**Background**

Job shops with three-axis machining centres want to machine parts all round in one clamping. They need a CNC rotary table: a fourth axis that stands upright on the machine table, turns the work under the machine's control and locks it for heavy cuts.

**Goals**

- Turn without end, at 15 rpm or more.
- Turn the work against 175 N m of cutting torque.
- When locked, hold 300 N m on 5 bar air, and report "locked" and "free" to the control.
- Keep its angle if power fails.
- Carry 125 kg with its centre of gravity 150 mm in front of the mounting face.
- Take chucks and fixtures up to 220 mm across, with three or six equally spaced bolts.
- Let a 25 mm bar pass right through.
- Show the operator the zero position.
- Let a fitter reset the drive's play from outside.

**Constraints**

- Volume: 300 a year. Works cost: under 3,500 euros.
- The machine's drive suits one servo motor: 230 V, 1.6 kW, 7.7 N m, 2000 rpm, 130 mm square flange, 190 mm long, 22 x 55 mm keyed shaft.
- The axis lies 160 mm above the machine table, to match the tailstock. The machine's T-slots are 18 mm.
- Fixtures use 12 mm T-slots to ISO 299 and a 30 H7 centre bore.
- Space: 700 mm along the machine table and 280 mm across it, without cable plugs.
- Mass: 125 kg at most, the limit of the usual shop hoist.
- Power, signals and air arrive from behind, on the operator's left. No hydraulic supply is available.
- Flood coolant and chips; shop temperature 10 to 40 °C.

---

**Getting 175 N m out of a 7.7 N m motor**

The motor is fixed, so the ratio comes first. For 15 rpm from 2000 it may be at most 133:1. The table must also stay put without power, which points to a worm with a small lead angle. A belt or planetary drive would need a spring-applied brake to do the same.

I take a single-start worm of module 2 and 40 mm pitch diameter. Its lead angle is atan(6.28 / (π × 40)) = 2.9°. At friction 0.1 the friction angle is about 6.1°, so the wheel cannot drive it back. The price is efficiency: tan 2.9° / tan 9.0° = 0.32.

With 90 teeth alone the motor would need 175 / 90 / 0.32 = 6.1 N m, plus drag from seals and preloaded bearings. I allow 2 N m of drag at 120:1, which is 2.7 N m at 90:1. The sum of 8.8 N m is too much. At 120:1 it is 4.6 + 2 = 6.6 N m, and the table turns at 16.7 rpm. So a 27 to 36 tooth spur pair goes ahead of the 90-tooth wheel.

The spur pair also solves a layout problem. The worm lies under the wheel, 110 mm below the spindle, where the oil covers it. That puts its axis 50 mm above the base. A motor in line with it, 65 mm from axis to edge, would stand 15 mm into the machine table. The spur pair lifts the motor's axis to 112 mm. Putting the motor behind the table fails on depth: 42 + 150 + 190 = 382 mm against 280. It therefore lies at the left, parallel to the worm, and uses length instead.

The wheel is phosphor bronze, 16 mm wide, with a throat that wraps round the worm. I estimate up to 310 MPa on its flanks at 200 N m. Handbooks allow 425 with a case-hardened, ground worm, but only about 310 with one that is neither, so nothing is left in reserve. At 7.7 N m the motor would put (7.7 - 2) × 120 × 0.32 = 219 N m on it. The drive is therefore limited to 200 / 120 / 0.32 + 2 = 7.2 N m, or less if the drag or the worm's friction proves smaller, and wear is to be tested. If it is too fast, the worm must be case-hardened and ground.

**Play that can be taken out again**

Shifting the worm sideways should tighten the mesh, so I give its two flanks different leads, 0.06 mm either side of the mean. The thread thickens by 0.12 mm a turn, or about 0.02 mm per millimetre of length. The worm's angular contact pair sits in a sleeve on the far side of the body, with a 4.5 mm shim in two halves under its flange. The fitter removes four screws, draws the halves out sideways and grinds them as a pair. An eccentric worm housing would also close the mesh, but it would change the centre distance and spoil the wrapped contact.

I cut the worm from wear steel bar of 450 HB. It needs no hardening after cutting, and so no thread grinding to remove distortion. That saves cost and gives up some accuracy. The mesh is set with 0.02 mm of play when cold, because the bronze wheel grows more than the iron body. I estimate that 0.018 mm of it goes in steady running in a 40 °C shop.

**Spindle and faceplate**

The spindle is 42CrMo4, bored 32 mm through. It runs in two tapered roller bearings, 120 mm bore in front and 75 mm behind, back to back so that they resist tilting. Taking their mid-widths, 68.5 mm apart, the 125 kg load puts 1226 × 288 / 68.5 = 5.2 kN on the front one. That is little against a catalogue rating of over 100 kN; stiffness and room for the faceplate's screws set the diameter. A ground spacer and a nut set the preload.

The faceplate is C45, 250 mm across, which leaves 15 mm round the largest fixture. It has six T-slots for three- and six-bolt fixtures. Nine M10 screws hold it. A dog on its rim passes over a pointer on the body to show zero; the motor's absolute encoder keeps the true position.

**Holding still on 5 bar**

With air only, the clamp needs area and radius. A ring piston of 236 mm outside and 106 mm inside has 34,900 mm², so 0.5 MPa gives 17.5 kN. Return springs take 1.4 kN and the bending of the discs about 1 kN, which leaves 15 kN. The piston pinches the rim of a 0.8 mm spring-steel disc, screwed to the spindle, against the bearing housing. Two faces at 113 mm mean radius and friction 0.1 hold 2 × 0.1 × 15,000 × 0.113 = 340 N m.

Both faces count only if the piston cannot turn. A second thin disc, screwed to the piston and the rear plate, holds it without play. Without that disc the clamp would hold 170 N m. A 200 mm cylinder would also reach only about 170.

The brake disc bends 0.3 mm to meet the housing, so the clamp force closes through housing, piston and rear plate and hardly loads the spindle bearings. Twelve coil springs return the piston. One pressure switch reports "locked" above 4.5 bar and another "free" below 0.2 bar.

**Making it 300 times a year**

That volume pays for sand-casting patterns but not for dies. Body, gear case, bearing housing and rear plate are grey iron castings. The body is cored, which saves mass and forms the oil room. Its back opening is 200 mm, so that the 186 mm wheel goes in whole. Spindle, piston, sleeve and caps are turned, with seats ground where bearings or seals run. The spur gears are 16MnCr5, hobbed and hardened, without tooth grinding. Discs and shims are cut flat.

The motor cover is 2 mm sheet, folded and welded, with sponge gaskets squeezed to a set gap. A hood on its back takes power, signals and air. Bearings, lip seals, O-rings, motor, valve, switches and screws are bought.

Assembly starts with the front bearing and spindle. The fitter measures the spindle's shoulder against the worm's bores and grinds a shim to centre the wheel. Spacer, housing, rear bearing and nut follow, then the worm is wound into mesh. The brake disc gets its own ground shim. Piston, springs and rear plate go on as one unit. Faceplate, gear case, motor, valve and cover come last.

**Check against the brief**

- Speed: met, 16.7 rpm, with no end stop.
- 175 N m while turning: 6.6 of the 7.2 N m allowed, by calculation; drag and the worm's friction to be tested. At 16.7 rpm the motor then gives 1,380 W and the work takes 305, so about 1,080 W heats the table. How long the mesh's play and the closed-in motor can bear that must be worked out before release.
- 300 N m locked: 340 at 5 bar and friction 0.1; friction to be tested. At 4.5 bar, where the switch already reports "locked", it is only about 300, so the switch must be set nearer 5 bar unless the friction proves higher.
- Locked and free signals: met, but they report air pressure, not the piston's position.
- Angle kept without power: the valve is normally open, so the clamp closes when the current goes. Its coil stays live while the table turns. A valve that vented the clamp would leave the worm to hold alone, as it must if the air goes too. The worm holds at friction 0.1, but the margin is gone near 0.05; to be tested under vibration. With the power off the clamp stays under pressure, so the air must be shut off and vented before a fitter resets the play or opens the rear plate.
- 125 kg: bearing load 5.2 kN, and 1226 × 190 × 2 / (9 × 53) = 980 N on the most loaded faceplate screw; deflection to be tested.
- Fixtures: met, with a 250 mm face, six 12 mm slots and a 30 mm bore, for bolt circles from about 122 mm with three bolts and 174 mm with six, on 18 mm long T-nuts to DIN 508. Smaller ones need an adapter plate, which isn't drawn. In the dog's slot, a bolt more than about 95 mm from the axis needs the dog left off.
- 25 mm bar: met, 30 mm clear.
- Zero mark: met. With the dog left off, a 10 mm line on the faceplate's rim, between the floor of the dog's slot and the pointer, shows zero. Play reset from outside: met for the worm; the spur gears' play is set with the motor cover off.
- Motor, 18 mm keys and 160 mm axis height: met.
- Space: met, 629 mm long and 251 mm across.
- Mass: estimated at 113 kg; to be weighed.
- Services from behind, on the left: met.
- Coolant and temperature: to be tested.
- Cost: not costed; to be worked out against the 3,500 euros before release. The bar-cut worm, unground gear teeth, castings and folded cover serve it.

The weakest point is play. The worm's 0.02 mm at 90 mm radius is 46 arc seconds and the spur gears add 5, so 51 in all when cold, at the tightest place. Catalogue tables with ground worms index to within 15 to 20. Heavy cuts should be made clamped.

Three smaller trade-offs remain. The dog sweeps a 148 mm radius, so the front hold-down clamps go at the ledge's ends, 125 mm or more from the middle. The dog also fills the outer 19 mm of one T-slot, and must come off before a bolt can go in there. The sockets stand 59 mm behind the body, so the table cannot lie flat on its back without a riser.

Before release the valve must be tried by cutting the power with off-centre work on the table, at rest and at full speed. A motor still running down could drive the wheel against the closing clamp, with 340 N m on teeth limited to 200. The clamp must therefore close only once the motor stands, say by a throttle in its air line; the model has none yet.

design.py (build123d, millimetres) builds the pieces and their assembly, and ends with product, the parts list, where each made piece names the folder of its shop programs. Its other words: bodies: what moves as one, the first standing still; joins: how the copies of a body hold; joints: a tree, each at 0 in the pose drawn; stops: copies that meet at the end of a range; couples: gears, screws, belts and cables; springs: their two ends; cables: drawn only; order: each copy with the way it comes from, and how far; show: about six seconds of the product at work; stands: false if it is held, hung or bolted down; mounted: what a wall, door or bench holds; bends: pressed aside as the other moves; part_of: the larger machine; carries: the load of its use; yearly: how many are made in a year; spec: the ratings, loads, sizes and flows of such a product; tolerances: datums, sizes and fits that matter, by piece. Part 1 of 3:

FILE: design.py
"""CNC fourth-axis rotary table, 250 mm: servo, spur pair, dual-lead worm (120:1 in all) and an air disc clamp."""
from math import acos, atan2, cos, degrees, hypot, pi, radians, sin, sqrt, tan

from build123d import *


# Fits, threads and seal grooves
FIT, SLIDE, EDGE, LEAD_IN = 0.03, 0.1, 0.5, 1
SNUG, TIGHT, CUP_TIGHT = 0.01, 0.02, 0.05  # seats: k5 and M6, m5, and P7 for the cups
SEAT_LEAD = (LEAD_IN, LEAD_IN * sqrt(3))  # 30 degrees at the mouth of a seat: depth and length
PITCH = {3: 0.5, 4: 0.7, 5: 0.8, 6: 1, 8: 1.25, 10: 1.5}
CLEAR = {3: 3.4, 4: 4.5, 5: 5.5, 6: 6.6, 8: 9, 10: 11}
HEAD = {3: 5.5, 4: 7, 5: 8.5, 6: 10, 8: 13, 10: 16}
SINK = {5: 9.5, 6: 11, 8: 15, 10: 18}
FINE = 1.5  # pitch of the plugs, caps and sockets
G18, G18_PITCH = 9.728, 0.907  # ISO 228 G1/8
GROOVE = {2: (2.7, 1.55), 3.5: (4.7, 2.9)}  # O-ring cord: groove width and depth
SLIDING_DEPTH = 3.1  # the piston's rings are squeezed 11 per cent, so that they drag little

# Body: x = 0 under the spindle, y = 0 on the front face
BODY_W, BODY_D, BODY_H, CENTRE = 290, 150, 304, 160
SIDE = BODY_W / 2
LEDGE_D, LEDGE_H, LEDGE_HOLES, LEDGE_TAP = 12, 22, [(-115, 12), (115, 12)], 18
LIP_D, LIP_H = 12, 2
NOTCH_W, NOTCH_D, NOTCH_H = 40, 12, 30  # rear seats for the hold-down clamps
KEY_W, KEY_L, KEY_H, KEY_SLOT, KEYS_Y = 18, 20, 10, 5, (12, 128)  # keys for an 18 mm machine T-slot (ISO 299)
BASE = KEY_H - KEY_SLOT  # the base stands this far above the keys' undersides
FRONT_WALL, REAR_WALL, ROOM_R = 18, 87, 6
ROOMS = [((-128, FRONT_WALL, 92), (128, REAR_WALL, 270)), ((-100, FRONT_WALL, 20), (100, REAR_WALL, 150)),  # wheel room and sump
         ((-128, FRONT_WALL, 62), (-80, 34, 130)), ((-128, 60, 254), (-108, 112, 270))]  # nooks at sight glass and filler
BOSS = [(204, FRONT_WALL), (194, 22), (180, 47)]  # round the front bearing
GLASS, GLASS_M = (-127, 82), 20
FILLER, FILLER_M = (-118, 102), 12
DRAIN, DRAIN_SINK = (75, 26), (22, 6)
EYES, EYE_TAP = [(-118, 66), (118, 66)], 20  # for DIN 580 M10 eye bolts
CAP_Y, CAP_D, CAP_SINK, CAP_M, CAP_TAP = 70, 62, 8, 36, 24  # the cap's seat and thread
PLUG_TAP, TOP_HOLES = 15, 42  # depths of the plugs' threads and of the holes into the oil room
POINTER_ANGLE, HOME_R = 60, 137  # angles about the spindle count from the motor side upward
POINTER_W, POINTER_R, POINTER_T, POINTER_TAP = 30, (126, 147), 12, 12
PEG_D, PEG_L, PEG_OFF = 4, 12, 10  # a pin beside the pointer's screw keeps it square

# Faceplate: along the spindle z is the depth behind the body's front face
PLATE_D, PLATE_FRONT, PLATE_BACK, PLATE_BORE, POSE = 250, -42, -2, 30, -67
SLOT_W, SLOT_DEPTH, TEE_W, TEE_H, SLOT_STARTS = 12, 20, 20, 8, (78, 52)  # ISO 299 T-slot 12, short and long in turn
SLOT_FLOOR = PLATE_FRONT + SLOT_DEPTH
RINGS, RING_DEPTH = (82, 180), 0.5
BOLT_PCD, BOLT_SPREAD, BOLT_SINK, BOLT_TAP = 106, 35, 13, 16
DOG_D, DOG_Z, DOG_SCREW, TONGUE_T, TONGUE_FROM, DOG_TAP = 22, (-29, SLOT_FLOOR), 114, 5, 106, 9  # the dog's tongue in the slot

# Spindle, bearings and wheel
NOSE_D, NOSE_L, BORE, SPINDLE_END = 70, 6, 32, 118
FRONT_SEAL, INNER_SEAL, REAR_SEAL, WORM_SEAL = (140, 170, 12), (100, 120, 12), (75, 95, 10), (25, 47, 7)  # DIN 3760: shaft, bore, width
FRONT_BEARING, FRONT_AT, FRONT_SHOULDER = (120, 165, 29, 23), 13, 154  # ISO 355 32924: bore, outside, width, cup
REAR_BEARING, REAR_AT, REAR_SHOULDER = (75, 105, 20, 16), 86, 97  # ISO 355 32915
NUT_AT, NUT_PITCH, NUT_PCD, SPACER_T = REAR_AT + REAR_BEARING[2], 2, 85, 4
MODULE, PRESSURE, SPUR_PLAY, WORM_PLAY = 2, 20, 0.08, 0.02  # both plays as the fitter sets them, cold and at the tightest place
END_RELIEF = 0.06  # the wheel's flanks fall away at the rim's edges, to let the oil in
WHEEL_TEETH, WHEEL_D, WHEEL_AT, WHEEL_W, WHEEL_BORE, WHEEL_PCD = 90, 186, 54, 16, 85, 102
WHEEL_SHIM_D, WHEEL_SHIM_T = 118, 2  # between the wheel and its shoulder
WHEEL_SEAT = WHEEL_AT - WHEEL_SHIM_T
DOWEL_D, DOWEL_L, DOWEL_IN, M8_TAP = 8, 24, 12, 16

# Clamp
FLANGE_D, FLANGE_AT, FLANGE_BACK, FLANGE_PCD, SPIGOT_D, HUB_D, HUB_AT = 266, 103, 113, 250, 200, 126, 80
CYLINDER_D, CYLINDER_ID, CYLINDER_FLOOR = 236, 106, 140
DISC_AT, DISC_T, DISC_D, TRACK_ID, DISC_GAP, DISC_PCD, PILOT_D, PILOT_L, DISC_SHIM_D = 120, 0.8, 232, 220, 0.3, 53, 38, 5, 72
STROKE = 2 * DISC_GAP  # the piston closes its own gap, then bends the disc onto the housing's track
TRACK_AT, PISTON_NOSE, PISTON_FACE, PISTON_SEALS, PISTON_STOP = DISC_AT - DISC_GAP, DISC_AT + DISC_T + DISC_GAP, 126, 130.5, 146
SPRING_D, SPRING_ID, SPRING_PCDS, SPRING_ROOM, M5_TAP = 204, 80, (92, 192), (180, 128.5), 8  # the room: diameter and end of the piston's hollow
COIL_D, COIL_WIRE, COIL_TURNS, COIL_FREE, COIL_L = 10, 1.6, 3.5, 16, 13  # twelve return springs: 1160 N at rest, 1390 N clamped
COIL_PCD, COIL_POCKET, COIL_AT, RETAINER_AT, RETAINER_D = 130, 10.5, 124.5, 121.7, 142
HOUSING_SEALS = (94, 115.7)
BLEED_R, BLEED_ANGLE, BLEED_D = 106, 45, 6  # the dry side of the piston breathes into the motor cover
AIR_ANGLE, AIR_Y, AIR_D, AIR_SEAT, PORT_TAP = 30, 95, 4, (9, 1.1), 9
CROSS_AT, CROSS_L, CROSS_TAP = CYLINDER_FLOOR - 2.5, 17, 6  # plugged cross hole into the cylinder
M4_CONE, M5_SINK, M6_SINK, CYLINDER_SINK, M6_TAP, M8_SINK = 9, 6, 6.5, 6, 10, 9

# Worm: along it z is the product's x
WORM_D, WORM_L, DUAL, TOOL_TIP = 40, 44, 0.06, 0.9  # each flank's lead is DUAL off the mean
LEAD = pi * MODULE
CENTRES, THROAT_R, HOB_R = (MODULE * WHEEL_TEETH + WORM_D) / 2, WORM_D / 2 - MODULE, WORM_D / 2 + 1.25 * MODULE
WORM_Y, WORM_Z = WHEEL_AT + WHEEL_W / 2, CENTRE - CENTRES
SHANK_D, WORM_ENDS, GEAR_SHOULDER, SEAL_AT = 30, (-155.5, 142), -137, -134
NEEDLE, NEEDLE_AT, NEEDLE_SHOULDER, RACE_AT, RACE_W = (25, 42, 17), -121, 36, -121.5, 20.5  # RNA4905 on a wide inner ring, so that the worm can be shifted
CLIP_D, CLIP_T, CLIP_AT, CLIP_GROOVE = 44.5, 1.75, -123, 1.85  # DIN 472 42 x 1.75 and its groove: it keeps the needle bearing in its seat
THRUST, THRUST_AT = (20, 47, 14), 106  # a matched pair of 7204, back to back
THRUST_END = THRUST_AT + 2 * THRUST[2]
SHIM_T, SLEEVE_D, SLEEVE_FLANGE, SLEEVE_PCD, SLEEVE_END, SLEEVE_SEAL = 4.5, 60, 86, 73, 157, 125
WORM_CAP_M, WORM_CAP_THREAD, WORM_CAP_SEAL, PIN_D = 50, 146, 136.5, 5
WORM_KEY, WORM_KEY_AT = (6, 14, 3.5), -146.5  # DIN 6885: width, length, depth

# Gear case, gears and motor
CASE_X, CASE_Y, CASE_Z, COVER_D = -173, (-LEDGE_D, BODY_D), (1, 300), 140
MID_Y = COVER_D / 2
CASE_SCREWS, CASE_DOWELS = [(y, z) for y in (9, 129) for z in (30, 265)], [(9, 150), (129, 70)]
CASE_HOLE = (-160, 92)
POCKET_D, POCKET_DEPTH, CASE_BORE, WINDOW_Y, WINDOW_Z, WINDOW_R = 84, 23, 80, (25, 115), (209, 286), 11
GEAR_TEETH, PINION_TEETH, GEAR_AT, GEAR_W = 36, 27, -163, 16
GEAR_RECESS, GEAR_HUB, PINION_HUB, PINION_SCREWS_AT = (26, 7), 36, 42, -172
GEAR_KEYWAY, PINION_KEYWAY, MOTOR_KEY = (6, 12.8), (8, 14.3), (8, 14)  # DIN 6885, tight in P9 keyways: width, top from the axis
MOTOR_Z = WORM_Z + sqrt((MODULE * (GEAR_TEETH + PINION_TEETH) / 2) ** 2 - (MID_Y - WORM_Y) ** 2)
MESH = degrees(atan2(MOTOR_Z - WORM_Z, MID_Y - WORM_Y))
WORM_TURN = (90 + WHEEL_TEETH * (POSE + 90)) % 360
MOTOR_TURN = MESH + 180 + (180 / GEAR_TEETH + MESH - WORM_TURN) * GEAR_TEETH / PINION_TEETH
MOTOR_SQUARE, MOTOR_PILOT, MOTOR_PCD, MOTOR_SHAFT, MOTOR_L = 130, (110, 6), 145, (22, 55), 190  # 130 servo flange
ADAPTER_T, ADAPTER_SPIGOT, ADAPTER_BORE, ADAPTER_SCREWS = 30, 4, 66, (113, 56)
MOTOR_X = CASE_X - ADAPTER_T
MOTOR_COLLAR, MOTOR_SHIFT = (28, 8), 1  # the shaft's shoulder, and how far the motor slides to set the spur gears' play
AIR_TEE, SWITCH_TEE, TEE_BRANCH = (48, 36), (30, 15), 18  # length and place of the branch
VALVE, VALVE_SCREWS, CASE_EARTH, LUG_T = (55, 194), (30, 0), (127, 228), 0.8

# Motor cover
SHEET, BEND_R, FRAME_T = 2, 2, 6
FOAM, GASKET = 3, 2  # the gaskets are drawn free, and squeezed into this gap
STANDOFF_D, STOP_DS = 4.2, (12, 8)  # standoffs and spacers set the squeeze
FRAME_X = CASE_X - GASKET - FRAME_T
COVER_X, COVER_Z = -460, (12, 284)
FRAME_TOP = [(-4, 292), (142, 292)]
FRAME_LOW, FRAME_FRONT = (144, 7), (-5.5, 29)  # the lower screws: one behind the cover, one from the body's side over the ledge
TOP_LID, TOP_LID_X, END_LID, END_LID_Z, LID_RIM, LID_EDGE = (108, 92), -401, (112, 74), 222, 12, 6
HOOD_X, HOOD_W, HOOD_D, HOOD_Z, HOOD_SLOPE = -402, 110, 55, (208, 264), 60
SOCKETS, SOCKET_M, INLET, INLET_M, SOCKET_Z = (-26, 8), 20, 36, 12, 236
VENT, VENT_M, STUD, STUD_M = (-420, 40), 12, (-420, 192), 4  # the way out for the valve's exhaust, and the earth stud


def polar(r, angle):
    return r * cos(radians(angle)), r * sin(radians(angle))


def circle_of(pcd, count, start=0):
    return [polar(pcd / 2, start + 360 * k / count) for k in range(count)]


def corners(w, h):
    return [(i * w / 2, j * h / 2) for i, j in ((1, 1), (-1, 1), (-1, -1), (1, -1))]


# Hole patterns
BOLTS = [polar(BOLT_PCD / 2, a + b) for a in (0, 120, 240) for b in (-BOLT_SPREAD, 0, BOLT_SPREAD)]
WHEEL_SCREWS, WHEEL_DOWELS = circle_of(WHEEL_PCD, 6), circle_of(WHEEL_PCD, 2, 90)
DISC_SCREWS, SLEEVE_SCREWS, MOTOR_SCREWS = circle_of(DISC_PCD, 8), circle_of(SLEEVE_PCD, 4, 45), circle_of(MOTOR_PCD, 4, 45)
# One screw of each ring is out of step, so that the air holes always meet
HOUSING_SCREWS, CYLINDER_SCREWS = ([polar(FLANGE_PCD / 2, start + 45 * k + 5 * (k == 4)) for k in range(8)] for start in (22.5, 0))
SPRING_INNER, SPRING_OUTER, COILS = circle_of(SPRING_PCDS[0], 12, 15), circle_of(SPRING_PCDS[1], 8), circle_of(COIL_PCD, 12)
AIR, BLEED, HOME = polar(FLANGE_PCD / 2, AIR_ANGLE), polar(BLEED_R, BLEED_ANGLE), polar(HOME_R, POINTER_ANGLE)
PEG = polar(hypot(HOME_R, PEG_OFF), POINTER_ANGLE + degrees(atan2(PEG_OFF, HOME_R)))
CAP_PINS, NUT_PINS, BREATHERS = circle_of(30, 2), circle_of(NUT_PCD, 4), circle_of(120, 4)

# Frames: z along the spindle, the worm and the motor; the body's faces; the cover's lids
SPINDLE = Plane((0, 0, CENTRE), (-1, 0, 0), (0, 1, 0))
WORM = Plane((0, WORM_Y, WORM_Z), (0, 1, 0), (1, 0, 0))
MOTOR = Plane((0, MID_Y, MOTOR_Z), (0, 1, 0), (1, 0, 0))
LEFT, TOP, CASE_FACE = Plane.YZ.offset(-SIDE), Plane.XY.offset(BODY_H), Plane.YZ.offset(CASE_X)
TOP_SEAT = Plane((TOP_LID_X, MID_Y, COVER_Z[1]))
END_SEAT = Plane((COVER_X, MID_Y, END_LID_Z), (0, -1, 0), (-1, 0, 0))
COVER_BACK = Plane.XZ.offset(-COVER_D)

# Turned pieces: the start, then (diameter, end) of each step; outside and inside
PLATE = ([PLATE_FRONT, (PLATE_D, PLATE_BACK)], [PLATE_FRONT, (PLATE_BORE, PLATE_BACK - NOSE_L - 1), (NOSE_D, PLATE_BACK)])
SHAFT = ([PLATE_BACK - NOSE_L, (NOSE_D + SNUG, PLATE_BACK), (FRONT_SEAL[0], FRONT_AT), (FRONT_BEARING[0] + TIGHT, WHEEL_SEAT), (WHEEL_BORE + FIT, REAR_AT - SPACER_T), (REAR_BEARING[0], SPINDLE_END)],
         [PLATE_BACK - NOSE_L, (BORE, SPINDLE_END - PILOT_L - 1), (PILOT_D, SPINDLE_END)])
SHAFT_RELIEFS = [(FRONT_BEARING[0] - 1, FRONT_AT, 3), (REAR_BEARING[0] - 1, REAR_AT - SPACER_T, 3), (REAR_BEARING[0] - 3, NUT_AT - 2, 4)]
WHEEL = ([WHEEL_AT, (WHEEL_D, WHEEL_AT + WHEEL_W)], [WHEEL_AT, (WHEEL_BORE, WHEEL_AT + WHEEL_W)])
SPACER = ([0, (WHEEL_BORE, SPACER_T)], [0, (REAR_BEARING[0] + 0.2, SPACER_T)])
NUT = ([NUT_AT, (INNER_SEAL[0], SPINDLE_END)], [NUT_AT, (REAR_BEARING[0], SPINDLE_END)])
HOUSING = ([HUB_AT, (HUB_D, REAR_WALL + 2), (SPIGOT_D - SNUG, FLANGE_AT), (FLANGE_D, FLANGE_BACK), (CYLINDER_D - SLIDE, TRACK_AT)],
           [HUB_AT, (REAR_SHOULDER, REAR_AT), (REAR_BEARING[1] - CUP_TIGHT, SPINDLE_END - INNER_SEAL[2]), (INNER_SEAL[1], SPINDLE_END), (TRACK_ID, TRACK_AT)])
CLAMP_RING = ([SPINDLE_END - PILOT_L, (PILOT_D - 2 * FIT, DISC_AT + DISC_T), (REAR_SEAL[0], BODY_D)], [SPINDLE_END - PILOT_L, (BORE, BODY_D)])
PISTON = ([PISTON_NOSE, (DISC_D, PISTON_FACE), (CYLINDER_D - SLIDE, CYLINDER_FLOOR - 2), (PISTON_STOP, CYLINDER_FLOOR)],
          [PISTON_NOSE, (TRACK_ID, PISTON_FACE), SPRING_ROOM, (CYLINDER_ID, CYLINDER_FLOOR)])
RETAINER = ([RETAINER_AT, (RETAINER_D, COIL_AT), (CYLINDER_ID - 2, PISTON_FACE - DISC_T)], [RETAINER_AT, (SPRING_ID - 2, PISTON_FACE - DISC_T)])
CYLINDER = ([FLANGE_BACK, (FLANGE_D, BODY_D)], [FLANGE_BACK, (CYLINDER_D, CYLINDER_FLOOR), (REAR_SEAL[1], BODY_D)])
CYLINDER_BOSS = ([PISTON_FACE, (CYLINDER_ID - SLIDE, BODY_D - 2)], [PISTON_FACE, (SPRING_ID - 2, CYLINDER_FLOOR), (REAR_SEAL[1], BODY_D - 2)])
WORM_BLANK = ([WORM_ENDS[0], (THRUST[0] - SNUG, GEAR_SHOULDER), (NEEDLE[0] + SNUG, RACE_AT + RACE_W), (SHANK_D, -WORM_L / 2), (WORM_D + 2 * MODULE, WORM_L / 2), (SHANK_D, THRUST_AT), (THRUST[0], WORM_ENDS[1])],)
WORM_RELIEFS = [(THRUST[0] - 0.6, THRUST_AT, 2), (THRUST[0] - 1.5, THRUST_END - 1, 2)]
SLEEVE = ([THRUST_AT - 5, (SLEEVE_D - SNUG, SIDE + SHIM_T), (SLEEVE_FLANGE, SLEEVE_END)], [THRUST_AT - 5, (THRUST[1] - 6, THRUST_AT), (THRUST[1], WORM_CAP_THREAD - 4), (WORM_CAP_M + 0.5, WORM_CAP_THREAD - 1), (WORM_CAP_M, SLEEVE_END)])
WORM_CAP = ([THRUST_END, (THRUST[1] - SLIDE, WORM_CAP_THREAD), (WORM_CAP_M, SLEEVE_END)], [THRUST_END, (THRUST[1] - 8, WORM_ENDS[1] + 3), (0, SLEEVE_END)])
GEAR = ([GEAR_AT, (MODULE * (GEAR_TEETH + 2), GEAR_AT + GEAR_W), (GEAR_HUB, GEAR_SHOULDER)], [GEAR_AT, (GEAR_RECESS[0], GEAR_AT + GEAR_RECESS[1]), (THRUST[0], GEAR_SHOULDER)])
PINION = ([MOTOR_X + MOTOR_COLLAR[1], (PINION_HUB, GEAR_AT), (MODULE * (PINION_TEETH + 2), GEAR_AT + GEAR_W)], [MOTOR_X + MOTOR_COLLAR[1], (MOTOR_SHAFT[0], GEAR_AT + GEAR_W)])
CAP = ([2 - CAP_TAP, (CAP_M, -CAP_SINK - 3), (CAP_M - 3, -CAP_SINK), (CAP_D - SLIDE, 0.5)],)
CAP_SEAL = -5.5
SPINDLE_BORES = [0, (FRONT_SEAL[1], FRONT_SEAL[2]), (FRONT_BEARING[1] - CUP_TIGHT, FRONT_AT + FRONT_BEARING[2]), (FRONT_SHOULDER, WORM_Y), (SPIGOT_D, FLANGE_AT), (FLANGE_D + 1, BODY_D)]
WORM_BORES = [-SIDE, (WORM_SEAL[1], SEAL_AT + WORM_SEAL[2]), (NEEDLE[1] - SNUG, NEEDLE_AT + NEEDLE[2]), (NEEDLE_SHOULDER, -95)], [95, (SLEEVE_D, SIDE)]

# Lead-ins: diameter, z of the mouth, depth (negative in a bore), length. 25 degrees for lip seals (DIN 3760), 20 for the piston's rings (ISO 3601-2)
SHAFT_LEAD, NUT_LEAD, RING_LEAD, WORM_LEAD = (FRONT_SEAL[0], PLATE_BACK, 3.5, 7.5), (INNER_SEAL[0], SPINDLE_END, 2.7, -5.8), (REAR_SEAL[0], BODY_D, 2.4, -5.2), (WORM_SEAL[0], GEAR_SHOULDER, 1.25, 2.7)
WALL_LEAD, PISTON_LEAD = (CYLINDER_D, FLANGE_BACK, -0.9, 2.5), (CYLINDER_ID, CYLINDER_FLOOR, -0.9, -2.5)
INNER_SEAT_LEAD, REAR_SEAT_LEAD = ((d, z, -SEAT_LEAD[0], -SEAT_LEAD[1]) for d, z in ((INNER_SEAL[1], SPINDLE_END), (REAR_SEAL[1], BODY_D)))


def contour(steps, out=1, edge=EDGE):
    """The (diameter, z) corners of a row of steps, its outer edges broken; out is -1 for a bore."""
    ends, sizes, points = [steps[0], *(z for _, z in steps[1:])], [d for d, _ in steps[1:]], []
    for k, d in enumerate(sizes):
        proud = [d > 0 and edge > 0 and (not 0 <= n < len(sizes) or out * (d - sizes[n]) > 2 * edge) for n in (k - 1, k + 1)]
        points += [(d - 2 * out * edge, ends[k]), (d, ends[k] + edge)] if proud[0] else [(d, ends[k])]
        points += [(d, ends[k + 1] - edge), (d - 2 * out * edge, ends[k + 1])] if proud[1] else [(d, ends[k + 1])]
    return points


def section(outside, inside=None, edge=EDGE):
    """The half section of a turned piece."""
    points = contour(outside, 1, edge) + contour(inside or [outside[0], (0, outside[-1][1])], -1, edge)[::-1]
    with BuildSketch(Plane.XZ) as half:
        Polygon(*[(d / 2, z) for d, z in points], align=None)
    return half.sketch


def groove(d, start, width, depth=4):
    """Turns a groove down to diameter d."""
    revolve(section([start, (d + 2 * depth, start + width)], [start, (d, start + width)], 0), Axis.Z, mode=Mode.SUBTRACT)

def lead_in(d, z, depth, length, plane=Plane.XY):
    """Turns a taper on the edge of diameter d at z."""
    with BuildSketch(Plane(plane.origin, plane.x_dir, -plane.y_dir)) as wedge:
        Polygon((d / 2 - depth, z), (d / 2 + depth, z), (d / 2 + depth, z + 2 * length), align=None)
    revolve(wedge.sketch, Axis(plane.origin, plane.z_dir), mode=Mode.SUBTRACT)


def seal_groove(d, start, cord, depth=None):
    """Floor diameter, start and width of the groove for an O-ring that seals in diameter d."""
    return round(d - 2 * (depth or GROOVE[cord][1]), 1), start, GROOVE[cord][0]

HOUSING_GROOVES = [seal_groove(SPIGOT_D, HOUSING_SEALS[0], 3.5), seal_groove(CYLINDER_D, HOUSING_SEALS[1], 2)]
PISTON_GROOVE, BOSS_GROOVE = (seal_groove(d, PISTON_SEALS, 3.5, SLIDING_DEPTH) for d in (CYLINDER_D, CYLINDER_ID))
SLEEVE_GROOVE, WORM_CAP_GROOVE, CAP_GROOVE = seal_groove(SLEEVE_D, SLEEVE_SEAL, 2), seal_groove(THRUST[1], WORM_CAP_SEAL, 2), seal_groove(CAP_D, CAP_SEAL, 2)


def tap_drill(m, pitch=None):
    return round(m - (pitch or PITCH[m]), 1)


def tapped(m, depth, pitch=None, hole=None):
    """The drill goes hole deep, or two pitches past the thread."""
    Hole(m / 2, depth)
    Hole(tap_drill(m, pitch) / 2, hole or depth + 2 * PITCH[m])


def block(low, high, mode=Mode.ADD):
    with Locations(low):
        Box(*(b - a for a, b in zip(low, high)), align=Align.MIN, mode=mode)


def teeth_outline(teeth, play):
    """Involute teeth, the first on +x; the blank sets their tips."""
    pitch = MODULE * teeth / 2
    base, root, tip = pitch * cos(radians(PRESSURE)), pitch - 1.25 * MODULE, pitch + 1.1 * MODULE
    involute = lambda r: tan(acos(min(base / r, 1))) - acos(min(base / r, 1))
    half = lambda r: degrees((LEAD - play) / 4 / pitch + involute(pitch) - involute(r))
    radii = (root + 0.3 * MODULE, pitch, tip)
    foot = half(radii[0]) + degrees(0.15 * MODULE / root)
    with BuildSketch() as outline:
        with BuildLine():
            for k in range(teeth):
                a, b = 360 * k / teeth, 360 * (k + 1) / teeth
                ThreePointArc(*[polar(r, a - half(r)) for r in radii])
                Line(polar(tip, a - half(tip)), polar(tip, a + half(tip)))
                ThreePointArc(*[polar(r, a + half(r)) for r in radii])
                Polyline(polar(radii[0], a + half(radii[0])), polar(root, a + foot), polar(root, b - foot), polar(radii[0], b - half(radii[0])))
        make_face()
    return outline.sketch.face()


def make_oil_room():
    """The cored hollow of the body."""
    with BuildPart() as room:
        for low, high in ROOMS:
            with BuildPart() as part:
                block(low, high)
                fillet(part.edges(), ROOM_R)
        with BuildSketch(Plane(SPINDLE.origin, SPINDLE.x_dir, SPINDLE.y_dir * -1)):
            Polygon((0, FRONT_WALL), *[(d / 2, y) for d, y in BOSS], (0, BOSS[-1][1]), align=None)
        revolve(axis=Axis(SPINDLE.origin, SPINDLE.z_dir), mode=Mode.SUBTRACT)
    return room.part


def make_body():
    room = make_oil_room()
    with BuildPart() as body:
        block((-SIDE, 0, 0), (SIDE, BODY_D, BODY_H))
        block((-SIDE, -LEDGE_D, 0), (SIDE, 0, LEDGE_H))
        block((-SIDE, BODY_D - LIP_D, BODY_H), (SIDE, BODY_D, BODY_H + LIP_H))
        add(room, mode=Mode.SUBTRACT)
        block((-KEY_W / 2, -LEDGE_D, 0), (KEY_W / 2, BODY_D, KEY_SLOT), Mode.SUBTRACT)
        with BuildSketch(Plane.XZ.offset(-BODY_D)):
            with Locations(*[(x, LEDGE_H + NOTCH_H / 2) for x in (-SIDE, SIDE)]):
                RectangleRounded(2 * NOTCH_W, NOTCH_H, 9)
        extrude(amount=NOTCH_D, mode=Mode.SUBTRACT)
        for plane, bores in ((SPINDLE, SPINDLE_BORES), (WORM, WORM_BORES[0]), (WORM, WORM_BORES[1])):
            revolve(plane * section(bores, edge=0), Axis(plane.origin, plane.z_dir), mode=Mode.SUBTRACT)
        for mouth, d in ((SPINDLE.offset(FLANGE_AT), SPIGOT_D), (WORM.offset(SIDE), SLEEVE_D), (Plane((0, CAP_Y, BODY_H)), CAP_D)):
            with Locations(mouth):
                Cone(d / 2, d / 2 + LEAD_IN, LEAD_IN, align=(Align.CENTER, Align.CENTER, Align.MAX), mode=Mode.SUBTRACT)
        for d, y in ((FRONT_SEAL[1], 0), (SPINDLE_BORES[2][0], FRONT_SEAL[2])):
            lead_in(d, y, -SEAT_LEAD[0], SEAT_LEAD[1], SPINDLE)
        for d, x in ((WORM_SEAL[1], -SIDE), (WORM_BORES[0][2][0], SEAL_AT + WORM_SEAL[2])):
            lead_in(d, x, -SEAT_LEAD[0], SEAT_LEAD[1], WORM)
        with BuildSketch(WORM.offset(CLIP_AT)):
            Circle(CLIP_D / 2)
        extrude(amount=CLIP_GROOVE, mode=Mode.SUBTRACT)
        # Front
        with Locations(Plane.XZ.offset(LEDGE_D)), Locations(*LEDGE_HOLES):
            tapped(10, LEDGE_TAP, hole=LEDGE_D + BODY_D)  # fixing holes run through to the back
        with Locations(Plane.XZ), Locations(GLASS):
            tapped(GLASS_M, PLUG_TAP, FINE, FRONT_WALL + ROOM_R)
        with Locations(SPINDLE):
            with Locations(HOME):
                tapped(5, POINTER_TAP)
            with Locations(PEG):
                Hole(PEG_D / 2, PEG_L / 2 + 2)
        # Back
        with Locations(SPINDLE.offset(FLANGE_AT)):
            with Locations(*HOUSING_SCREWS):
                tapped(6, M6_TAP)
            with Locations(AIR, BLEED):
                Hole(AIR_D / 2, FLANGE_AT - AIR_Y)
        with Locations(Plane.XZ.offset(-BODY_D)), Locations(DRAIN):
            Hole(DRAIN_SINK[0] / 2, DRAIN_SINK[1])
            tapped(FILLER_M, DRAIN_SINK[1] + PLUG_TAP, FINE, BODY_D - REAR_WALL + ROOM_R)
        # Motor side and far side
        with Locations(LEFT):
            with Locations(*CASE_SCREWS):
                tapped(8, M8_TAP - 2)
            with Locations(*CASE_DOWELS):
                Hole(DOWEL_D / 2, DOWEL_IN + 1)
            with Locations((AIR_Y, CENTRE + BLEED[1])):
                Hole(BLEED_D / 2, SIDE - BLEED[0] + BLEED_D / 2)
            with Locations((AIR_Y, CENTRE + AIR[1])):
                tapped(G18, PORT_TAP, G18_PITCH, PORT_TAP + 3)
                Hole(AIR_D / 2, SIDE - AIR[0] + AIR_D / 2)
        with Locations(WORM.offset(SIDE)), Locations(*SLEEVE_SCREWS):
            tapped(6, M6_TAP + 4)
        # Top and base
        with Locations(TOP):
            with Locations((0, CAP_Y)):
                Hole(CAP_D / 2, CAP_SINK)
                tapped(CAP_M, CAP_TAP, FINE, TOP_HOLES)
            with Locations(FILLER):
                tapped(FILLER_M, PLUG_TAP, FINE, TOP_HOLES)
            with Locations(*EYES):
                tapped(10, EYE_TAP)
        with Locations(*[(0, y, KEY_SLOT) for y in KEYS_Y]):
            tapped(6, M6_TAP)
    return body.part


def make_faceplate():
    with BuildPart() as plate:
        revolve(section(*PLATE), Axis.Z)
        for width, depth, z in ((SLOT_W, SLOT_DEPTH, PLATE_FRONT), (TEE_W, TEE_H, SLOT_FLOOR - TEE_H)):
            with BuildSketch(Plane.XY.offset(z)):
                for k, start in enumerate(SLOT_STARTS):
                    with PolarLocations(start + PLATE_D / 4, 3, 60 * k):
                        SlotCenterToCenter(PLATE_D / 2, width)
            extrude(amount=depth, mode=Mode.SUBTRACT)
        with BuildSketch(Plane.XZ):
            with Locations(*[(d / 2, PLATE_FRONT) for d in RINGS]):
                RegularPolygon(RING_DEPTH, 4)
        revolve(axis=Axis.Z, mode=Mode.SUBTRACT)
        with Locations(Plane.XY.offset(PLATE_FRONT)), Locations(*BOLTS):
            Hole(CLEAR[10] / 2)
            Hole(SINK[10] / 2, BOLT_SINK)
            Cone(SINK[10] / 2 + 1, SINK[10] / 2, 1, align=(Align.CENTER, Align.CENTER, Align.MIN), mode=Mode.SUBTRACT)
        with Locations((DOG_SCREW, 0, SLOT_FLOOR)):
            tapped(5, DOG_TAP)
        # A line on the rim shows zero when the dog is off
        with BuildSketch(Plane.XY.offset(SLOT_FLOOR)):
            with Locations((PLATE_D / 2, 0)):
                RegularPolygon(RING_DEPTH, 4)
        extrude(amount=-POINTER_T - SLOT_FLOOR, mode=Mode.SUBTRACT)
    return plate.part


def make_home_dog():
    """It stands over the pointer when the table is at home; the servo's absolute encoder keeps that place."""
    with BuildPart() as dog:
        with BuildSketch(Plane.XY.offset(SLOT_FLOOR)):
            with Locations(((TONGUE_FROM + HOME_R) / 2, 0)):
                RectangleRounded(HOME_R - TONGUE_FROM, TEE_W - 0.3, 2)
            with Locations((DOG_SCREW, 0)):
                Circle(CLEAR[5] / 2, mode=Mode.SUBTRACT)
        extrude(amount=-TONGUE_T)
        with Locations((HOME_R, 0, sum(DOG_Z) / 2)):
            Cylinder(DOG_D / 2, DOG_Z[1] - DOG_Z[0])
    return dog.part


def make_pointer():
    """Its line marks zero."""
    with BuildPart() as pointer:
        block((POINTER_R[0] - HOME_R, -POINTER_W / 2, -POINTER_T), (POINTER_R[1] - HOME_R, POINTER_W / 2, 0))
        fillet(pointer.edges().filter_by(Axis.Z), 2)
        with Locations((0, PEG_OFF)):
            Hole((PEG_D + SLIDE) / 2, PEG_L / 2 + 1)
        with Locations((0, 0, -POINTER_T)):
            Hole(CLEAR[5] / 2)
            Hole(SINK[5] / 2, M5_SINK)
        with BuildSketch(Plane.YZ):
            with Locations((0, -POINTER_T)):
                RegularPolygon(RING_DEPTH, 4)
        extrude(amount=-POINTER_W, mode=Mode.SUBTRACT)
    return pointer.part


def make_spindle():
    with BuildPart() as spindle:
        revolve(section(*SHAFT), Axis.Z)
        lead_in(*SHAFT_LEAD)
        for relief in SHAFT_RELIEFS:
            groove(*relief, 2)
        with Locations(Plane.XY.offset(PLATE_BACK)), Locations(*BOLTS):
            tapped(10, BOLT_TAP)
        with Locations(Plane.XY.offset(WHEEL_SEAT)):
            with Locations(*WHEEL_SCREWS):
                tapped(8, M8_TAP)
            with Locations(*WHEEL_DOWELS):
                Hole(DOWEL_D / 2, DOWEL_IN + 1)
        with Locations(Plane.XY.offset(SPINDLE_END)), Locations(*DISC_SCREWS):
            tapped(8, M8_TAP)
    return spindle.part


def wheel_flank(side, z, radius):
    """The angle of a tooth's flank at a radius, z off the middle of the rim: where the worm's flank touches it as the two roll."""
    lead, angle, _ = worm_flank(-side)
    rise, slope, low, high = lead / 2 / pi, side * tan(radians(angle)), 0, HOB_R + MODULE
    for _ in range(24):
        up = (low + high) / 2
        r = hypot(up, z)
        touch = (CENTRES - rise * WHEEL_TEETH - up) / (slope * up / r - rise * z / r ** 2)
        low, high = (up, high) if hypot(touch, CENTRES - up) > radius else (low, up)
    along = side * (LEAD / 4 - END_RELIEF * (2 * z / WHEEL_W) ** 4) + (r - WORM_D / 2) * slope + rise * atan2(z, up)
    return degrees(atan2(touch, CENTRES - up) - (touch - along) / rise / WHEEL_TEETH)


def wheel_root(z):
    return CENTRES - sqrt(HOB_R ** 2 - z ** 2)


def make_tooth_gap():
    with BuildPart() as gap:
        for z in ((WHEEL_W + 1) * k / 6 for k in range(-3, 4)):
            radii = [wheel_root(z) + 1.25 * MODULE * k for k in range(3)]
            with BuildSketch(Plane.XY.offset(WORM_Y + z)):
                with BuildLine():
                    a, b = (ThreePointArc(*[polar(r, wheel_flank(side, z, r) + turn) for r in radii]) for side, turn in ((1, 0), (-1, 360 / WHEEL_TEETH)))
                    Line(a @ 0, b @ 0)
                    Line(a @ 1, b @ 1)
                make_face()
        loft()
    return gap.part


def make_wheel():
    """A throated wheel: its teeth wrap round the worm and touch it along lines."""
    gap = make_tooth_gap()
    with BuildPart() as wheel:
        revolve(section(*WHEEL), Axis.Z)
        with Locations((0, 0, WORM_Y)):
            Torus(CENTRES, THROAT_R, mode=Mode.SUBTRACT)
        with PolarLocations(0, WHEEL_TEETH):
            add(gap, mode=Mode.SUBTRACT)
        with Locations(*WHEEL_SCREWS):
            Hole(CLEAR[8] / 2, BODY_D)
        with Locations(*WHEEL_DOWELS):
            Hole(DOWEL_D / 2, BODY_D)
    return wheel.part


def make_spacer():
    """Ground to the length that preloads the main bearings."""
    with BuildPart() as spacer:
        revolve(section(*SPACER, edge=0), Axis.Z)
    return spacer.part


def make_preload_nut():
    """Its rim is the track of the inner seal, which keeps oil and grease off the brake."""
    with BuildPart() as nut:
        revolve(section(*NUT), Axis.Z)
        lead_in(*NUT_LEAD)
        with Locations(Plane.XY.offset(SPINDLE_END)), Locations(*NUT_PINS):
            Hole(PIN_D / 2, PIN_D)
    return nut.part


def make_housing():
    with BuildPart() as housing:
        revolve(section(*HOUSING), Axis.Z)
        lead_in(*INNER_SEAT_LEAD)
        for seal in HOUSING_GROOVES:
            groove(*seal)
        with Locations(Plane.XY.offset(FLANGE_BACK)):
            with Locations(*HOUSING_SCREWS):
                CounterBoreHole(CLEAR[6] / 2, SINK[6] / 2, M6_SINK)
            with Locations(*CYLINDER_SCREWS):
                Hole(6 / 2)
            with Locations(AIR, BLEED):
                Hole(AIR_D / 2)
        with Locations((*AIR, FLANGE_AT), (*AIR, FLANGE_BACK), (*BLEED, FLANGE_AT)):
            Hole(AIR_SEAT[0] / 2, AIR_SEAT[1])
    return housing.part


def make_disc(outside, inside, thickness, *drillings):
    """drillings: (spots, diameter)."""
    with BuildPart() as disc:
        with BuildSketch():
            Circle(outside / 2)
            Circle(inside / 2, mode=Mode.SUBTRACT)
            for spots, d in drillings:
                with Locations(*spots):
                    Circle(d / 2, mode=Mode.SUBTRACT)
        extrude(amount=thickness)
    return disc.part


def make_brake_disc():
    return make_disc(DISC_D, PILOT_D + 0.4, DISC_T, (DISC_SCREWS + BREATHERS, CLEAR[8]))


def make_wheel_shim():
    """Ground at fitting, so that the middle of the wheel's throat stands over the worm's axis."""
    return make_disc(WHEEL_SHIM_D, WHEEL_BORE + 1, WHEEL_SHIM_T, (WHEEL_SCREWS + WHEEL_DOWELS, CLEAR[8]))


def make_disc_shim():
    """Ground at fitting, so that the brake disc stands DISC_GAP off the housing's track."""
    return make_disc(DISC_SHIM_D, PILOT_D + 0.4, DISC_AT - SPINDLE_END, (DISC_SCREWS, CLEAR[8]))


def make_spring_disc():
    """It keeps the piston from turning, without play; the return springs stand through it."""
    return make_disc(SPRING_D, SPRING_ID, DISC_T, (SPRING_INNER, CLEAR[4]), (SPRING_OUTER, CLEAR[5]), (COILS, COIL_POCKET + 1))


def make_shim():
    """One of two halves, which come out sideways with the sleeve in place. Ground as a pair: each millimetre off them takes 0.02 of play out of the mesh."""
    ring = make_disc(SLEEVE_FLANGE, SLEEVE_D + 0.5, SHIM_T, (SLEEVE_SCREWS, CLEAR[6]))
    with BuildPart() as half:
        add(ring)
        split(bisect_by=Plane.YZ.offset(EDGE))
    return half.part


def make_clamp_ring():
    with BuildPart() as ring:
        revolve(section(*CLAMP_RING), Axis.Z)
        lead_in(*RING_LEAD)
        with Locations(Plane.XY.offset(BODY_D)), Locations(*DISC_SCREWS):
            CounterBoreHole(CLEAR[8] / 2, SINK[8] / 2, M8_SINK, BODY_D)
    return ring.part

def make_piston():
    with BuildPart() as piston:
        revolve(section(*PISTON), Axis.Z)
        groove(*PISTON_GROOVE)
        lead_in(*PISTON_LEAD)
        with Locations(Plane.XY.offset(PISTON_FACE)), Locations(*SPRING_OUTER):
            tapped(5, M5_TAP - 1)
        with Locations(Plane.XY.offset(PISTON_FACE)), Locations(*COILS):
            Hole(COIL_POCKET / 2, COIL_AT + COIL_L - PISTON_FACE)
    return piston.part

def make_retainer():
    """It clamps the spring disc on the rear plate's boss, and seats the return springs."""
    with BuildPart() as retainer:
        revolve(section(*RETAINER, edge=0), Axis.Z)
        with Locations(Plane.XY.offset(RETAINER_AT).reverse()), Locations(*SPRING_INNER):
            CounterSinkHole(CLEAR[4] / 2, M4_CONE / 2, counter_sink_angle=90)
    return retainer.part


def make_return_spring():
    return make_ring(COIL_D - 2 * COIL_WIRE, COIL_D, COIL_L)


def make_rear_plate():
    with BuildPart() as plate:
        revolve(section(*CYLINDER), Axis.Z)
        revolve(section(*CYLINDER_BOSS), Axis.Z)
        groove(*BOSS_GROOVE)
        for taper in (WALL_LEAD, REAR_SEAT_LEAD):
            lead_in(*taper)
        with Locations(Plane.XY.offset(BODY_D)), Locations(*CYLINDER_SCREWS):
            CounterBoreHole(CLEAR[6] / 2, SINK[6] / 2, CYLINDER_SINK, BODY_D)
        with Locations(Plane.XY.offset(PISTON_FACE)), Locations(*SPRING_INNER):
            tapped(4, M5_TAP + 1)
        with Locations((*AIR, FLANGE_BACK)):
            Hole(AIR_D / 2, CROSS_AT - FLANGE_BACK)
        with Locations(Rot(0, 0, AIR_ANGLE) * Pos(FLANGE_D / 2, 0, CROSS_AT) * Rot(0, 90, 0)):
            tapped(5, CROSS_TAP, hole=CROSS_L)
    return plate.part


def worm_flank(side):
    """Lead, angle and place of one flank's cut; the angles give both leads the same base pitch."""
    lead = LEAD - side * DUAL
    angle = round(degrees(acos(LEAD / lead * cos(radians(PRESSURE)))), 1)
    return lead, angle, side * (LEAD / 4 + WORM_PLAY / 2 - TOOL_TIP / 2 - 1.25 * MODULE * tan(radians(angle)))


def make_worm():
    """Single start, right hand. The flanks' leads differ, so the thread thickens toward the sleeve."""
    root, rise, turns = WORM_D / 2 - 1.25 * MODULE, 2.5 * MODULE, 5
    with BuildPart() as worm:
        revolve(section(*WORM_BLANK), Axis.Z)
        lead_in(*WORM_LEAD)
        for side in (-1, 1):
            lead, angle, middle = worm_flank(side)
            slope = tan(radians(angle))
            for turn in range(-turns, turns):
                z = middle + turn * lead
                with BuildSketch(Plane.XZ):
                    with Locations((root + 0.01 * side, z)):
                        Polygon((0, -TOOL_TIP / 2), (rise, -TOOL_TIP / 2 - rise * slope), (rise, TOOL_TIP / 2 + rise * slope), (0, TOOL_TIP / 2), align=None)
                sweep(path=Edge.make_helix(lead, lead, root, (0, 0, z)), is_frenet=True, mode=Mode.SUBTRACT)
        for relief in WORM_RELIEFS:
            groove(*relief, 1)
        with BuildSketch(Plane.YZ.offset(THRUST[0] / 2)):
            with Locations((0, WORM_KEY_AT)):
                SlotOverall(WORM_KEY[1], WORM_KEY[0], rotation=90)
        extrude(amount=-WORM_KEY[2], mode=Mode.SUBTRACT)
        with Locations((0, 0, WORM_ENDS[0])):
            tapped(8, M8_TAP)
    return worm.part


def make_sleeve():
    with BuildPart() as sleeve:
        revolve(section(*SLEEVE), Axis.Z)
        groove(*SLEEVE_GROOVE)
        with Locations(Plane.XY.offset(SLEEVE_END)), Locations(*SLEEVE_SCREWS):
            Hole(CLEAR[6] / 2)
    return sleeve.part


def make_worm_cap():
    with BuildPart() as cap:
        revolve(section(*WORM_CAP), Axis.Z)
        groove(*WORM_CAP_GROOVE)
        with Locations(Plane.XY.offset(SLEEVE_END)), Locations(*CAP_PINS):
            Hole(PIN_D / 2, PIN_D)
    return cap.part


def make_spur(blank, teeth, keyway):
    outline = teeth_outline(teeth, SPUR_PLAY)
    with BuildPart() as gear:
        revolve(section(*blank), Axis.Z)
        extrude(outline, -MOTOR_X, (0, 0, -1), mode=Mode.INTERSECT)
        block((0, -keyway[0] / 2, MOTOR_X), (keyway[1], keyway[0] / 2, 0), Mode.SUBTRACT)
    return gear.part


def make_gear():
    return make_spur(GEAR, GEAR_TEETH, GEAR_KEYWAY)


def make_pinion():
    spur = make_spur(PINION, PINION_TEETH, PINION_KEYWAY)
    with BuildPart() as pinion:
        add(spur)
        with Locations((0, 0, PINION_SCREWS_AT)), PolarLocations(PINION_HUB / 2, 2, 0, 180), Locations(Plane.YZ):
            Hole(6 / 2, PINION_HUB / 3)
    return pinion.part


def case_outline():
    with Locations((sum(CASE_Y) / 2, sum(CASE_Z) / 2)):
        RectangleRounded(CASE_Y[1] - CASE_Y[0], CASE_Z[1] - CASE_Z[0], 2)


def make_gear_case():
    with BuildPart() as case:
        with BuildSketch(CASE_FACE):
            case_outline()
            with Locations((sum(WINDOW_Y) / 2, sum(WINDOW_Z) / 2)):
                RectangleRounded(WINDOW_Y[1] - WINDOW_Y[0], WINDOW_Z[1] - WINDOW_Z[0], WINDOW_R, mode=Mode.SUBTRACT)
        extrude(amount=-SIDE - CASE_X)
        with Locations(WORM.offset(-SIDE)):
            Hole(POCKET_D / 2, POCKET_DEPTH)
        with Locations(LEFT), Locations(*CASE_DOWELS):
            Hole(DOWEL_D / 2)
        with Locations(LEFT), Locations(FRAME_FRONT):
            CounterBoreHole(CLEAR[5] / 2, SINK[5] / 2, M5_SINK)
        with Locations(MOTOR.offset(CASE_X)):
            Hole(CASE_BORE / 2)
            with GridLocations(*ADAPTER_SCREWS, 2, 2):
                tapped(6, M6_TAP + 4)
        with Locations(CASE_FACE):
            with Locations(*CASE_SCREWS):
                Hole(CLEAR[8] / 2)
                Hole(SINK[8] / 2, M8_SINK + 1)
            with Locations(*FRAME_TOP):
                tapped(8, M8_TAP)
            with Locations(FRAME_LOW, CASE_EARTH):
                tapped(5, M5_TAP + 2)
            with Locations(VALVE), GridLocations(*VALVE_SCREWS, 2, 1):
                tapped(4, M5_TAP + 2)
        with Locations((*CASE_HOLE, CASE_Z[1])):
            tapped(5, 6)
    return case.part


def make_adapter():
    """z = 0 on the gear case. The motor's pilot slides in an oblong seat, toward the worm."""
    with BuildPart() as adapter:
        with BuildSketch():
            RectangleRounded(MOTOR_SQUARE, MOTOR_SQUARE, 6)
        extrude(amount=-ADAPTER_T)
        revolve(section([0, (CASE_BORE - FIT, ADAPTER_SPIGOT)], edge=0), Axis.Z)
        chamfer(adapter.edges().sort_by(Axis.Z)[-1], EDGE)
        Hole(ADAPTER_BORE / 2)
        with BuildSketch(Plane.XY.offset(-ADAPTER_T)):
            SlotCenterToCenter(MOTOR_SHIFT, MOTOR_PILOT[0], rotation=90)
        extrude(amount=MOTOR_PILOT[1] + 1, mode=Mode.SUBTRACT)
        with Locations((0, 0, -ADAPTER_T)):
            with Locations(*MOTOR_SCREWS):
                tapped(8, M8_TAP)
            with GridLocations(*ADAPTER_SCREWS, 2, 2):
                Hole(CLEAR[6] / 2)
                Hole(SINK[6] / 2, M6_SINK)
    return adapter.part


def make_frame(thickness=FRAME_T, holes=(CLEAR[8], CLEAR[5], 5)):
    with BuildPart() as frame:
        with BuildSketch():
            case_outline()
            with Locations((MID_Y, sum(COVER_Z) / 2)):
                RectangleRounded(COVER_D - 2 * SHEET, COVER_Z[1] - COVER_Z[0] - 2 * SHEET, BEND_R, mode=Mode.SUBTRACT)
            for spots, d in zip((FRAME_TOP, [FRAME_LOW], [FRAME_FRONT]), holes):
                with Locations(*spots):
                    Circle(d / 2, mode=Mode.SUBTRACT)
        extrude(amount=thickness)
    return frame.part


def make_frame_gasket():
    return make_frame(FOAM, (*STOP_DS, STOP_DS[1]))


def lid_screws(size):
    return corners(size[0] - 2 * LID_EDGE, size[1] - 2 * LID_EDGE)


def make_lid(size):
    with BuildPart() as lid:
        with BuildSketch():
            RectangleRounded(*size, 2)
            with Locations(*lid_screws(size)):
                Circle(CLEAR[3] / 2, mode=Mode.SUBTRACT)
        extrude(amount=SHEET)
    return lid.part


def make_lid_gasket(size):
    with BuildPart() as gasket:
        with BuildSketch():
            RectangleRounded(size[0] - 2 * EDGE, size[1] - 2 * EDGE, 2)
            RectangleRounded(size[0] - 2 * LID_RIM, size[1] - 2 * LID_RIM, 4, mode=Mode.SUBTRACT)
            with Locations(*lid_screws(size)):
                Circle(STANDOFF_D / 2, mode=Mode.SUBTRACT)
        extrude(amount=FOAM)
    return gasket.part


def make_top_lid():
    return make_lid(TOP_LID)


def make_end_lid():
    return make_lid(END_LID)


def make_top_gasket():
    return make_lid_gasket(TOP_LID)


def make_end_gasket():
    return make_lid_gasket(END_LID)


BEND_OUT, CORNER_GAP, RELIEF = BEND_R + SHEET, 0.2, 1  # the corners have gaps and bend reliefs for the weld to fill


def flange(plane, root, length, reach, angle=90):
    """A bend and its leg, on the plane across the bend: the sheet lies on y = 0 and ends at x = 0. root: the bend's ends along z; reach: the leg's."""
    with BuildPart() as bent:
        with BuildSketch(plane.offset(root[0])):
            with BuildLine():
                inner, outer = (CenterArc((0, BEND_OUT), r, -90, angle) for r in (BEND_R, BEND_OUT))
                Line(inner @ 0, outer @ 0)
                Line(inner @ 1, outer @ 1)
            make_face()
        extrude(amount=root[1] - root[0], dir=plane.z_dir)
        with Locations(plane * Pos(0, BEND_OUT) * Rot(0, 0, angle)):
            block((0, -BEND_OUT, root[0]), (length, -BEND_R, root[1]))
            block((RELIEF, -BEND_OUT, reach[0]), (length, -BEND_R, reach[1]))
    return bent.part


def make_cover():
    """Front, top, floor and end in one blank; the corners are welded."""
    low, high, end, leg = COVER_Z[0] + BEND_OUT, COVER_Z[1] - BEND_OUT, COVER_X + BEND_OUT, COVER_D - SHEET - BEND_OUT
    lap = BEND_R - CORNER_GAP
    flanges = [flange(Plane((0, 0, high), (0, 0, 1), (-1, 0, 0)), (-FRAME_X, -end), leg, (-FRAME_X, -COVER_X)),
               flange(Plane((0, 0, low), (0, 0, -1), (1, 0, 0)), (end, FRAME_X), leg, (COVER_X, FRAME_X)),
               flange(Plane((end, 0, 0), (-1, 0, 0), (0, 0, -1)), (-high, -low), leg, (-high - lap, -low + lap))]
    with BuildPart() as cover:
        block((end, 0, low), (FRAME_X, SHEET, high))
        add(flanges)
        for seat, size in ((TOP_SEAT, TOP_LID), (END_SEAT, END_LID)):
            with BuildSketch(seat):
                RectangleRounded(size[0] - 2 * LID_RIM, size[1] - 2 * LID_RIM, 4)
                with Locations(*lid_screws(size)):
                    Circle(STANDOFF_D / 2)
            extrude(amount=-SHEET, mode=Mode.SUBTRACT)
    return cover.part


def make_cover_back():
    """Drawn in the product's x and z."""
    with BuildPart() as back:
        with BuildSketch():
            with Locations((COVER_X, COVER_Z[0])):
                Rectangle(FRAME_X - COVER_X, COVER_Z[1] - COVER_Z[0], align=Align.MIN)
            with Locations((HOOD_X, SOCKET_Z)):
                RectangleRounded(HOOD_W - 8, HOOD_Z[1] - HOOD_Z[0] - 12, 4, mode=Mode.SUBTRACT)
            for spot, d in ((VENT, VENT_M + 0.5), (STUD, STUD_M)):
                with Locations(spot):
                    Circle(d / 2, mode=Mode.SUBTRACT)
        extrude(amount=SHEET)
    return back.part


def hood_cheek():
    """A side of the hood past its bend: (height, distance from the socket face)."""
    low, high = HOOD_Z[0] - SOCKET_Z, HOOD_Z[1] - SOCKET_Z
    drop = lambda depth: low - depth / tan(radians(HOOD_SLOPE))
    start = BEND_OUT + RELIEF
    return [(high - BEND_OUT, BEND_OUT), (high - BEND_OUT, start), (high, start), (high, HOOD_D), (drop(HOOD_D), HOOD_D), (drop(start), start), (low + BEND_OUT, start), (low + BEND_OUT, BEND_OUT)]


HOOD_FLAT = (HOOD_W / 2 - BEND_OUT, HOOD_Z[0] - SOCKET_Z + BEND_OUT * tan(radians(HOOD_SLOPE / 2)), HOOD_Z[1] - SOCKET_Z - BEND_OUT)
HOOD_LEG = (HOOD_D - SHEET * cos(radians(HOOD_SLOPE))) / sin(radians(HOOD_SLOPE)) - BEND_OUT * tan(radians(HOOD_SLOPE / 2))


def make_hood():
    """The cable outlet: the socket face on z = 0, its sides folded toward the cover."""
    half, low, high = HOOD_FLAT
    wide, cheek = half + BEND_R - CORNER_GAP, (HOOD_Z[0] - SOCKET_Z + BEND_OUT, high)
    flanges = [flange(Plane((0, high, 0), (0, 1, 0), (1, 0, 0)), (-half, half), HOOD_D - BEND_OUT, (-wide, wide)),
               flange(Plane((0, low, 0), (0, -1, 0), (-1, 0, 0)), (-half, half), HOOD_LEG, (-wide, wide), HOOD_SLOPE),
               flange(Plane((-half, 0, 0), (-1, 0, 0), (0, 1, 0)), cheek, HOOD_D - BEND_OUT, cheek)]
    with BuildPart() as hood:
        block((-half, low, 0), (half, high, SHEET))
        add(flanges)
        with BuildSketch(Plane.YZ.offset(-HOOD_W / 2)):
            Polygon(*hood_cheek(), align=None)
        extrude(amount=SHEET, dir=(1, 0, 0))
        mirror(about=Plane.YZ)
        for x, m in ((SOCKETS[0], SOCKET_M), (SOCKETS[1], SOCKET_M), (INLET, INLET_M)):
            with Locations((x, 0)):
                Hole(m / 2 + 0.25, SHEET)
    return hood.part


def make_guide_key():
    with BuildPart() as key:
        Box(KEY_W - FIT, KEY_L, KEY_H, align=(Align.CENTER, Align.CENTER, Align.MAX))
        chamfer(key.edges().filter_by(Axis.Y), EDGE)
        with Locations((0, 0, -KEY_H)):
            Hole(CLEAR[6] / 2)
            Hole(SINK[6] / 2, M6_SINK)
    return key.part


def make_inspection_cap():
    with BuildPart() as cap:
        revolve(section(*CAP), Axis.Z)
        groove(*CAP_GROOVE)
        with Locations(Plane.XY.offset(CAP[0][-1][1])), Locations(*CAP_PINS):
            Hole(PIN_D / 2, PIN_D)
    return cap.part


# Bought parts
def make_round(outside, inside=None, edge=0, socket=None):
    with BuildPart() as part:
        revolve(section(outside, inside, edge), Axis.Z)
        if socket:
            with BuildSketch(Plane.XY.offset(outside[-1][1])):
                RegularPolygon(socket[0] / 2, 6, major_radius=False)
            extrude(amount=-socket[1], mode=Mode.SUBTRACT)
    return part.part


def make_ring(bore, outside, width, edge=0):
    return make_round([0, (outside, width)], [0, (bore, width)], edge)


def make_screw(m, length):
    return make_round([-length, (m, 0), (HEAD[m], m)], None, m / 12, ({4: 3, 5: 4, 6: 5, 8: 6, 10: 8}[m], 0.55 * m))
